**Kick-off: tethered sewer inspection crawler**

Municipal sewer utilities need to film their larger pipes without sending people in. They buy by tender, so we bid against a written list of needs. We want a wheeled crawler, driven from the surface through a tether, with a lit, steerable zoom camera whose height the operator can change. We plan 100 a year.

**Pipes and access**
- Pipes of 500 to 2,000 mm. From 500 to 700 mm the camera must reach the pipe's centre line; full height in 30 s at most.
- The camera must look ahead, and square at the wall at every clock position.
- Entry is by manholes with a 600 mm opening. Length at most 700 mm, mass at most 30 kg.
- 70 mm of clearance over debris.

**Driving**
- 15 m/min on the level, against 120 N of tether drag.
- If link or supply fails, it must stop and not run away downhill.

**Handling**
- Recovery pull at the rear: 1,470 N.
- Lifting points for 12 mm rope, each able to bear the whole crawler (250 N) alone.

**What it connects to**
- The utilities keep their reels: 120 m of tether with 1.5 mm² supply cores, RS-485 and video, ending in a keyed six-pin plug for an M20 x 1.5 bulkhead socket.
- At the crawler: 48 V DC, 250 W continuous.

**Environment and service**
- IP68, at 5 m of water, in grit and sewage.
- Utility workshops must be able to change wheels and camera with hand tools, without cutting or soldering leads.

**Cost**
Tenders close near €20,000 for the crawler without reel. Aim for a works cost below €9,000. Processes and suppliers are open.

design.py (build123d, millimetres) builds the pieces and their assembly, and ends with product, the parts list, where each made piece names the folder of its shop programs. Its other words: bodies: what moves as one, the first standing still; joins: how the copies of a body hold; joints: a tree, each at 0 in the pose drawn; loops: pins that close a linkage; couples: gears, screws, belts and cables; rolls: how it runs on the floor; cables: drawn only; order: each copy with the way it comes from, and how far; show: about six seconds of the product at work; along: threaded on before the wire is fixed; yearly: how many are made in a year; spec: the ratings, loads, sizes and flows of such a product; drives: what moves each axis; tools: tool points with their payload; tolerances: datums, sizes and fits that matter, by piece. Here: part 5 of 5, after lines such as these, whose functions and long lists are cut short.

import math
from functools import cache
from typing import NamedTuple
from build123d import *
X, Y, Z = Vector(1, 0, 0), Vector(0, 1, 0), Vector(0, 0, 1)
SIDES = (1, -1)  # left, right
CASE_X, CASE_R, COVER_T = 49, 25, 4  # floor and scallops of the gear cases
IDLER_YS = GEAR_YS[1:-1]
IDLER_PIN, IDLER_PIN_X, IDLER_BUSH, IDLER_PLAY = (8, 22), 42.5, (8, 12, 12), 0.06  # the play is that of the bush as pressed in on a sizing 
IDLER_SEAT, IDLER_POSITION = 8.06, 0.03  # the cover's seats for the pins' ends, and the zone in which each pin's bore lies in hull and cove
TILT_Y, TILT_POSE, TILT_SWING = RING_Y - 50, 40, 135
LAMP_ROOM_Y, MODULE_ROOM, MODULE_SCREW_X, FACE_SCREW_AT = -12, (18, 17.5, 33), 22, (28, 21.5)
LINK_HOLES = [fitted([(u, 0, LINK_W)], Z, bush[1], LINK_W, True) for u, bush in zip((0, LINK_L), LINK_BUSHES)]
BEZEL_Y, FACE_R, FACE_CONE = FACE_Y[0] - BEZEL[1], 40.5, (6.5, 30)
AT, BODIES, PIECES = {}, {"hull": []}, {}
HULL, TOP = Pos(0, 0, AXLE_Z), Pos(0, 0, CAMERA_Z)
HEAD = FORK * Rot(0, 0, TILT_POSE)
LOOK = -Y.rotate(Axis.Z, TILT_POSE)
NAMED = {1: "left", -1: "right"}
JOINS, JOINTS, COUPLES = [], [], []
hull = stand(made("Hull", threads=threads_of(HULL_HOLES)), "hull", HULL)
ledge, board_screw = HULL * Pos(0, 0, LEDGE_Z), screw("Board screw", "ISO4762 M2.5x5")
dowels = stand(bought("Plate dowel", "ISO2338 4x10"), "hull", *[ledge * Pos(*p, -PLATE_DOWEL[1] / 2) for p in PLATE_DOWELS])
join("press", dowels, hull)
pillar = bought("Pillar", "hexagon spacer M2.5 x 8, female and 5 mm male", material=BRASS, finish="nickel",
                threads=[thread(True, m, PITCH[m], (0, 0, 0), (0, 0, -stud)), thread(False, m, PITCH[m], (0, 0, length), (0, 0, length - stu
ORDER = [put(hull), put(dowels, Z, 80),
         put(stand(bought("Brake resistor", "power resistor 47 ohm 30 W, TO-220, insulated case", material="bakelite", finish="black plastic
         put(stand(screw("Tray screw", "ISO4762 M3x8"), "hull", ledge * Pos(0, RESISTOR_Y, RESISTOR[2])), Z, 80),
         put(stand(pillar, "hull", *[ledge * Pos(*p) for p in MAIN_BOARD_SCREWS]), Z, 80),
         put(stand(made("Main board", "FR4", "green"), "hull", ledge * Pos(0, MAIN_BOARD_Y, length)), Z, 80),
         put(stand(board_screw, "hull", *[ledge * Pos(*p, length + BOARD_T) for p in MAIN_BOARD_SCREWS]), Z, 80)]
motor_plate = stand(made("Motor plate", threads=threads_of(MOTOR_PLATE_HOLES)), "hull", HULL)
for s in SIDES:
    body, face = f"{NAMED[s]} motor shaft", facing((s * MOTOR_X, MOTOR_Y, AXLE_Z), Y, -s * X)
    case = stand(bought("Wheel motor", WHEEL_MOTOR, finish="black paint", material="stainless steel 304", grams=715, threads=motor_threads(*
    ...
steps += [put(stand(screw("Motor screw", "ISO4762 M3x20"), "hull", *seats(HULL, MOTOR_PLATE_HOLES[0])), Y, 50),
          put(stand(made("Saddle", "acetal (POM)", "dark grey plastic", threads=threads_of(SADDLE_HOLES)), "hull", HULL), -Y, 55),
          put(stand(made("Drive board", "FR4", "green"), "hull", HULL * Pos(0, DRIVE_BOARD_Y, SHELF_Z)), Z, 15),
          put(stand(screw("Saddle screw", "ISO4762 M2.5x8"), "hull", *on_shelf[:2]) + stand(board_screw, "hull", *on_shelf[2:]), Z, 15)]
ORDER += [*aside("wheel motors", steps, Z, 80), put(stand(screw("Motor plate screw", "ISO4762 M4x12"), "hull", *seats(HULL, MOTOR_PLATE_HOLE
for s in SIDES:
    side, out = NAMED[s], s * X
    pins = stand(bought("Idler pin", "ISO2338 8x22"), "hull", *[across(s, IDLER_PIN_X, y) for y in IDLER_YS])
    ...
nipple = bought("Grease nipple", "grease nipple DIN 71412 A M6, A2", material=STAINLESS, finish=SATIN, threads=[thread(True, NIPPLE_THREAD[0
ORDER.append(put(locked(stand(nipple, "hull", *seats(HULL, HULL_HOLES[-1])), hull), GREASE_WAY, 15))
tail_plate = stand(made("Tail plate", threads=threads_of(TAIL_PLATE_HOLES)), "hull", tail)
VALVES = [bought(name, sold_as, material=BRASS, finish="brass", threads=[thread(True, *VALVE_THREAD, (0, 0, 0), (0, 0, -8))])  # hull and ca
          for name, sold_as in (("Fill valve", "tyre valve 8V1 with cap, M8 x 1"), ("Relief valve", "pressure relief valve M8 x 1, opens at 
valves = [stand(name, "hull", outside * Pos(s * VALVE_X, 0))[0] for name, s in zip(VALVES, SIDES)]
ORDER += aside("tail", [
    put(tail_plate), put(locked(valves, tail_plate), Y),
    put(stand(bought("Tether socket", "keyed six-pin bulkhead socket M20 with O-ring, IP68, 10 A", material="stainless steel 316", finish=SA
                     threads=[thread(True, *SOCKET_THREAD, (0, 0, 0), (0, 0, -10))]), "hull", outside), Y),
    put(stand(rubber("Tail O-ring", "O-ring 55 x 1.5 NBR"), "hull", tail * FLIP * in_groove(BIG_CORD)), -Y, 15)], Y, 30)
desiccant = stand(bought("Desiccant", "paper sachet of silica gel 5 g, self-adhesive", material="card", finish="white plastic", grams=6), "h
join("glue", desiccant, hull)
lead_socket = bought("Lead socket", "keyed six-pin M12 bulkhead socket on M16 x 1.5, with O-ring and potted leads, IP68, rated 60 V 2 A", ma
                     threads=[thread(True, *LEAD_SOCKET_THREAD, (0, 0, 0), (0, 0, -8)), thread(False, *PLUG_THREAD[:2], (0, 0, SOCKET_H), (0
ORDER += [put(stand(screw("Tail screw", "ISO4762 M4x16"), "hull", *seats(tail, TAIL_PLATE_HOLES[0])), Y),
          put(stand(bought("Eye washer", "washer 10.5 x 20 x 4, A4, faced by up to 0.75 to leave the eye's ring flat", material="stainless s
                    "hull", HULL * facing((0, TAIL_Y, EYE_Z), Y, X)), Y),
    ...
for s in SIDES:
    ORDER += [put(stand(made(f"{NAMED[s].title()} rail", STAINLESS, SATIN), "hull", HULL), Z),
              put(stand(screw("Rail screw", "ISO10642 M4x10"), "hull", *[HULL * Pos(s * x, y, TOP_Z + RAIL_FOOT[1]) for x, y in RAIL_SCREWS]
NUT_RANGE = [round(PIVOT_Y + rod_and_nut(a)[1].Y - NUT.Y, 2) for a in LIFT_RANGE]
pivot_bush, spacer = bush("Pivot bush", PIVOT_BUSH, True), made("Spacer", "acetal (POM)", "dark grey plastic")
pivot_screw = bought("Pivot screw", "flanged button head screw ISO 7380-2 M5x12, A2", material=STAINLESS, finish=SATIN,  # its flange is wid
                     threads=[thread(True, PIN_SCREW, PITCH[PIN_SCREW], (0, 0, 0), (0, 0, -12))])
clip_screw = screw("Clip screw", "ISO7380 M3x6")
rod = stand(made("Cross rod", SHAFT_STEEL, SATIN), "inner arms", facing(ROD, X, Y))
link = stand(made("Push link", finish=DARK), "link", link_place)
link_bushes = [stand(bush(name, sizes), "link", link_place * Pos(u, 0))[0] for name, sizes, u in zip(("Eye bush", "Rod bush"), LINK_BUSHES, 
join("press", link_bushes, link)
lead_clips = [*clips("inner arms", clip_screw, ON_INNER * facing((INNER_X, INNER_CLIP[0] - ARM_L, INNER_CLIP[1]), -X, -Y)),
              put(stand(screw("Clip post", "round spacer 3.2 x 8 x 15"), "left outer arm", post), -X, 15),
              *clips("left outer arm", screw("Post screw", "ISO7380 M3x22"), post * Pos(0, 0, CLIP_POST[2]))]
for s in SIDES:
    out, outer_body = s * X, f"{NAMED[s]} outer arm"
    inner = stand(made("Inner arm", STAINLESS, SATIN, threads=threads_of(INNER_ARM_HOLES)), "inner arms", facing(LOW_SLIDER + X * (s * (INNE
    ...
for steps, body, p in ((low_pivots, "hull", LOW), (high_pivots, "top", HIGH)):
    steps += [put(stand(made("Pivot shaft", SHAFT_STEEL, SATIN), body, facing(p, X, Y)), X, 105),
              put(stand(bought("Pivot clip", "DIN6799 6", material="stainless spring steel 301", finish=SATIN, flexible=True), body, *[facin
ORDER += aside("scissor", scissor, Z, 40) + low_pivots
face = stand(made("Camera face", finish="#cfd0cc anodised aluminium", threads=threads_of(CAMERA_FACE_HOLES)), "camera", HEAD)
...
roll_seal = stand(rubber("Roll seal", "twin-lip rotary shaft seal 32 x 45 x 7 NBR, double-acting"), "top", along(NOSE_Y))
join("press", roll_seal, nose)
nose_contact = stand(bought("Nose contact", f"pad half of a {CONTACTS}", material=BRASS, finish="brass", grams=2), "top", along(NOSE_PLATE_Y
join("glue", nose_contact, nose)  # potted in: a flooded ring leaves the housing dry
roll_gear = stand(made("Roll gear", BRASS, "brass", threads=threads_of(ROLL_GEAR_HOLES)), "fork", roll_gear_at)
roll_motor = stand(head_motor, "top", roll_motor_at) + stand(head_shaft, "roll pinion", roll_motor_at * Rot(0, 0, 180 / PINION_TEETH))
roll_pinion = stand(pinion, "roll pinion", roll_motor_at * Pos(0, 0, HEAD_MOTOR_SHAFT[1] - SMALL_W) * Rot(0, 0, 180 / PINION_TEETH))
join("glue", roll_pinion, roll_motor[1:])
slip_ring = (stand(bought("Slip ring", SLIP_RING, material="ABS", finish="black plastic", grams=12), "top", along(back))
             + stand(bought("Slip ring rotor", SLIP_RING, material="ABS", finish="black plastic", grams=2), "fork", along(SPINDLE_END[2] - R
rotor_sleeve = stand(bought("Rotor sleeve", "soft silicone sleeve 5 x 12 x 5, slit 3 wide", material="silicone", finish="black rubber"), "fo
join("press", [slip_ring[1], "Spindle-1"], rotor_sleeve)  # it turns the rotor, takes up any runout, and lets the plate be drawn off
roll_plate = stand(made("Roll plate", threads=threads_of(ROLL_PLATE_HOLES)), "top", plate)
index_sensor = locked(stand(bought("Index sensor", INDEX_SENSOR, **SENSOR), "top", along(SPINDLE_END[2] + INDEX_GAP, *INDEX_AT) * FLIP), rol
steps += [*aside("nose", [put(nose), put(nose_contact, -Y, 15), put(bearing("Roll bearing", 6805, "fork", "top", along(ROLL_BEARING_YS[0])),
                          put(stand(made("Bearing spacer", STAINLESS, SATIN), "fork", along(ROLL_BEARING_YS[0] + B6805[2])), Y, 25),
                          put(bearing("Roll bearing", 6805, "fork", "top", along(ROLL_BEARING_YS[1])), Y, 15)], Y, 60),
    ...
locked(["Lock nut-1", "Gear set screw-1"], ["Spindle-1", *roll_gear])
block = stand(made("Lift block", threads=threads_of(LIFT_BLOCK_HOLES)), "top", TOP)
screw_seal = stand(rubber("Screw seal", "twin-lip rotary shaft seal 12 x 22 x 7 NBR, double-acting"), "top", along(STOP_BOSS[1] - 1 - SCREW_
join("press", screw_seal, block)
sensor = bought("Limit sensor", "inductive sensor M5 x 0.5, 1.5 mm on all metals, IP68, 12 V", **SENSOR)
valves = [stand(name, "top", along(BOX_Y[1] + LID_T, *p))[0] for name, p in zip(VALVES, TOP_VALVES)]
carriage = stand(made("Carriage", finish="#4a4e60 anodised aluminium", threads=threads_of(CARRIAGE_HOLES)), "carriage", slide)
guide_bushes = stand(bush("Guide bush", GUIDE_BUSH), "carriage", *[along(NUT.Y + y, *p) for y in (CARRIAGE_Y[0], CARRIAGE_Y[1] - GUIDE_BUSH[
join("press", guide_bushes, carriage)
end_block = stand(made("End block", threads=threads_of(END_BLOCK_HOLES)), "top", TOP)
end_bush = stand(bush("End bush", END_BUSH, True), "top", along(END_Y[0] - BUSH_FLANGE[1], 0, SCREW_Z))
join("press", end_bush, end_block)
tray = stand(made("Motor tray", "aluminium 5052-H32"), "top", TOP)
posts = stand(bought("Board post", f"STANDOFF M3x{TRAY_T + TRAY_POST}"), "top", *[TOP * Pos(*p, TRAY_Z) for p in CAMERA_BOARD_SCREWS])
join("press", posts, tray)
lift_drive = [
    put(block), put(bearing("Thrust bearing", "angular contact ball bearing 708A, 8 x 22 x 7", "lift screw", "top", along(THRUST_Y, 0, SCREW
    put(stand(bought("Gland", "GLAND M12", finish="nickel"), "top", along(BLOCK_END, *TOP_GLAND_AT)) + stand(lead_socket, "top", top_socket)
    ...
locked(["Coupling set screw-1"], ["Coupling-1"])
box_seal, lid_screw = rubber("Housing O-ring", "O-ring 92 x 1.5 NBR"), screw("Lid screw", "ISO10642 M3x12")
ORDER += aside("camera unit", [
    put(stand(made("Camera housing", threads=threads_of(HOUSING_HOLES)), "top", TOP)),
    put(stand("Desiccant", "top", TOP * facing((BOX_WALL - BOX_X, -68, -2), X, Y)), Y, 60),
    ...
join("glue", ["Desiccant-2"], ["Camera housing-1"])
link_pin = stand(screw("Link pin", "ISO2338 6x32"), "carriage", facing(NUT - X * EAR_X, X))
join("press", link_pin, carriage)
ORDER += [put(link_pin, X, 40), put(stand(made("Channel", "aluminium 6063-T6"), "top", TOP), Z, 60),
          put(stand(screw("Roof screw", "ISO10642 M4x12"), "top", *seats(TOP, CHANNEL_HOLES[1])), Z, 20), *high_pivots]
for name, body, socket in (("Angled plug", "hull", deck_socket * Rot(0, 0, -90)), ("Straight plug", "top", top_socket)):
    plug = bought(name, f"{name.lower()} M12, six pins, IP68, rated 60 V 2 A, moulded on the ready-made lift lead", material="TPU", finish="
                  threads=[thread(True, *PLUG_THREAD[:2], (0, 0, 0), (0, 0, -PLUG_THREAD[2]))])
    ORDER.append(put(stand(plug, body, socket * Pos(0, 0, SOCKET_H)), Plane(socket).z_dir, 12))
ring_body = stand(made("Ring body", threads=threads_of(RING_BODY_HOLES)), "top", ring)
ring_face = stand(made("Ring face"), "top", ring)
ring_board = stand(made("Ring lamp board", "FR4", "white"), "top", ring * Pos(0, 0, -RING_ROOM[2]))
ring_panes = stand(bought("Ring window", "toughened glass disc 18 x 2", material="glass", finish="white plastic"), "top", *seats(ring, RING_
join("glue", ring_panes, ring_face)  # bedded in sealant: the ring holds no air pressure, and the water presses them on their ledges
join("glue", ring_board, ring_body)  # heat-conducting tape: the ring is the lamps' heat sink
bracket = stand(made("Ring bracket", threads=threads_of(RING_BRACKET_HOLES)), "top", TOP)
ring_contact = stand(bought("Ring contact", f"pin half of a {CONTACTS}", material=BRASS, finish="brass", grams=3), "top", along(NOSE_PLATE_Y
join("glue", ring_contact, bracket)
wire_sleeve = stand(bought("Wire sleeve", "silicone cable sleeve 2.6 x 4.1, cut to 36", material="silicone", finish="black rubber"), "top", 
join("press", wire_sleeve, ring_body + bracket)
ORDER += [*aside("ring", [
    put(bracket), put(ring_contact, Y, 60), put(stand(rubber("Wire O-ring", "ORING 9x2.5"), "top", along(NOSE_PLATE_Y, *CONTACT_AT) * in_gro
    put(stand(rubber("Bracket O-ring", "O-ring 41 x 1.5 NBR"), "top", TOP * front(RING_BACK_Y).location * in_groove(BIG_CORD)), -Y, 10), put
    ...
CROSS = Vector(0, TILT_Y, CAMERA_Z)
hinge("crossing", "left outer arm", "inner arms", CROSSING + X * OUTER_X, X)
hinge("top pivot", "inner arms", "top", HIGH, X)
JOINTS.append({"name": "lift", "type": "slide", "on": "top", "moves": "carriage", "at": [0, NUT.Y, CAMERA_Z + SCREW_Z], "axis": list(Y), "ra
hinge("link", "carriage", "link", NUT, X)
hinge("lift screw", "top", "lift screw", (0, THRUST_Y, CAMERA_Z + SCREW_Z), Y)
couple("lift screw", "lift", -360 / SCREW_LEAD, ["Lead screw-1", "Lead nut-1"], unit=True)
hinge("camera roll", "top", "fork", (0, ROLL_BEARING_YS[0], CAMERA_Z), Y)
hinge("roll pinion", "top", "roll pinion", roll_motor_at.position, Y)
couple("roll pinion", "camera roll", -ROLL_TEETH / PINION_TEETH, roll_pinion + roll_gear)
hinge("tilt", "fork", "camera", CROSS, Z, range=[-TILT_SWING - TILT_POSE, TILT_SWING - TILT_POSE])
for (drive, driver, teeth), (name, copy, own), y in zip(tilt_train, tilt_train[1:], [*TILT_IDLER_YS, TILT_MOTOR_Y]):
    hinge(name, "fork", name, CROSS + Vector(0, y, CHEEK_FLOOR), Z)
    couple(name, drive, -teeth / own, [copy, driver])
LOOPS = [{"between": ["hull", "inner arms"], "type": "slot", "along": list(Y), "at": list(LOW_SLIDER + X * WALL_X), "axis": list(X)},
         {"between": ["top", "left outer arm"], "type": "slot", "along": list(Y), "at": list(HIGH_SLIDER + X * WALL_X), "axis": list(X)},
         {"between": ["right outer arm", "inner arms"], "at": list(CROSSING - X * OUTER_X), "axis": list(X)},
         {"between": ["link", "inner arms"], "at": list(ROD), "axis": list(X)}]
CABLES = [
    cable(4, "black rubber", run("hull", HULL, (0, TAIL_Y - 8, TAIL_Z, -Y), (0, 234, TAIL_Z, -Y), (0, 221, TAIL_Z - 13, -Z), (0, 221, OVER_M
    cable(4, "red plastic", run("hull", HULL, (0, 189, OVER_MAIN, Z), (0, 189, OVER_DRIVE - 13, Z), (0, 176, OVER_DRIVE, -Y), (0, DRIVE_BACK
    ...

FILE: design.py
product = {
    "name": "Tethered sewer inspection crawler with scissor lift",
    "yearly": 100,
    "pieces": PIECES, "bodies": BODIES, "joins": JOINS, "joints": JOINTS, "loops": LOOPS, "couples": COUPLES, "order": ORDER, "cables": CABLES,
    "drives": [  # wheels: 0.114 N m geared 270:1, at 65%; lift: 0.0135 N m geared 200:1 at 60%, on a lead of 3 at 30%; head: 0.3 N m geared 3.8:1 and 2:1. Peaks are set by the current limits and the head's slip clutches
        *[{"joint": f"{NAMED[s]} rear wheel", "by": [f"Wheel motor-{k}", f"Wheel motor shaft-{k}"], "rated": 20, "peak": 30, "speed": 150} for k, s in enumerate(SIDES, 1)],
        {"joint": "lift", "by": ["Lift motor-1", "Lift motor shaft-1"], "rated": 1000, "peak": 1500, "speed": 2.65},
        {"joint": "camera roll", "by": roll_motor, "rated": 1.0, "peak": 1.5, "speed": 30},
        {"joint": "tilt", "by": tilt_motor, "rated": 0.5, "peak": 0.75, "speed": 57}],
    "tolerances": {name: {"features": [{"at": list(p), "size": "H7", "position": IDLER_POSITION} for p in bores]} for name, bores in (  # each row of five is bored in one set-up
        ("Hull", [(s * (CASE_X + IDLER_PIN_X) / 2, y, 0) for s in SIDES for y in IDLER_YS]), ("Gear cover", [(y, 0, COVER_T / 2) for y in IDLER_YS]))},
    "rolls": {"along": list(-Y), "wheels": [[f"{NAMED[s]} {end} wheel", f"Tyre-{2 * i + j + 1}"] for i, s in enumerate(SIDES) for j, end in enumerate(("front", "rear"))]},
    "tools": [{"on": "Camera face-1", "at": list(CROSS - LOOK * BEZEL_Y), "payload_kg": 0}],  # it carries only its camera; the tether's pull is under loads
    "show": [{"move": {"lift": NUT_RANGE[0], "tilt": -TILT_POSE}, "seconds": 1.2}, {"move": {"roll": 250}, "seconds": 1.5},
             {"move": {"lift": NUT_RANGE[1]}, "seconds": 1.3}, {"light": True, "move": {"tilt": 90 - TILT_POSE}, "seconds": 0.8},
             {"move": {"camera roll": 360}, "seconds": 1.8}, {"move": {"tilt": 0, "lift": 0}, "seconds": 0.8}],
    "spec": {"grams": 25400,
             "volts": 48, "watts": 250, "ip": 68,
             "flows": [{"of": "air", "bar": 0.8, "in": list((TOP * Pos(0, -60, -8)).position), "out": list((HEAD * Pos(0, 0, -MODULE_ROOM[1])).position), "bore": 2}],  # from the housing to the camera
             "loads": [{"on": "Towing eye-1", "newtons": 1470, "way": list(Y)}, *[{"on": f"Hook-{k}", "newtons": 250, "way": list(Z)} for k in (1, 2)]]},  # either hook bears the whole crawler
}
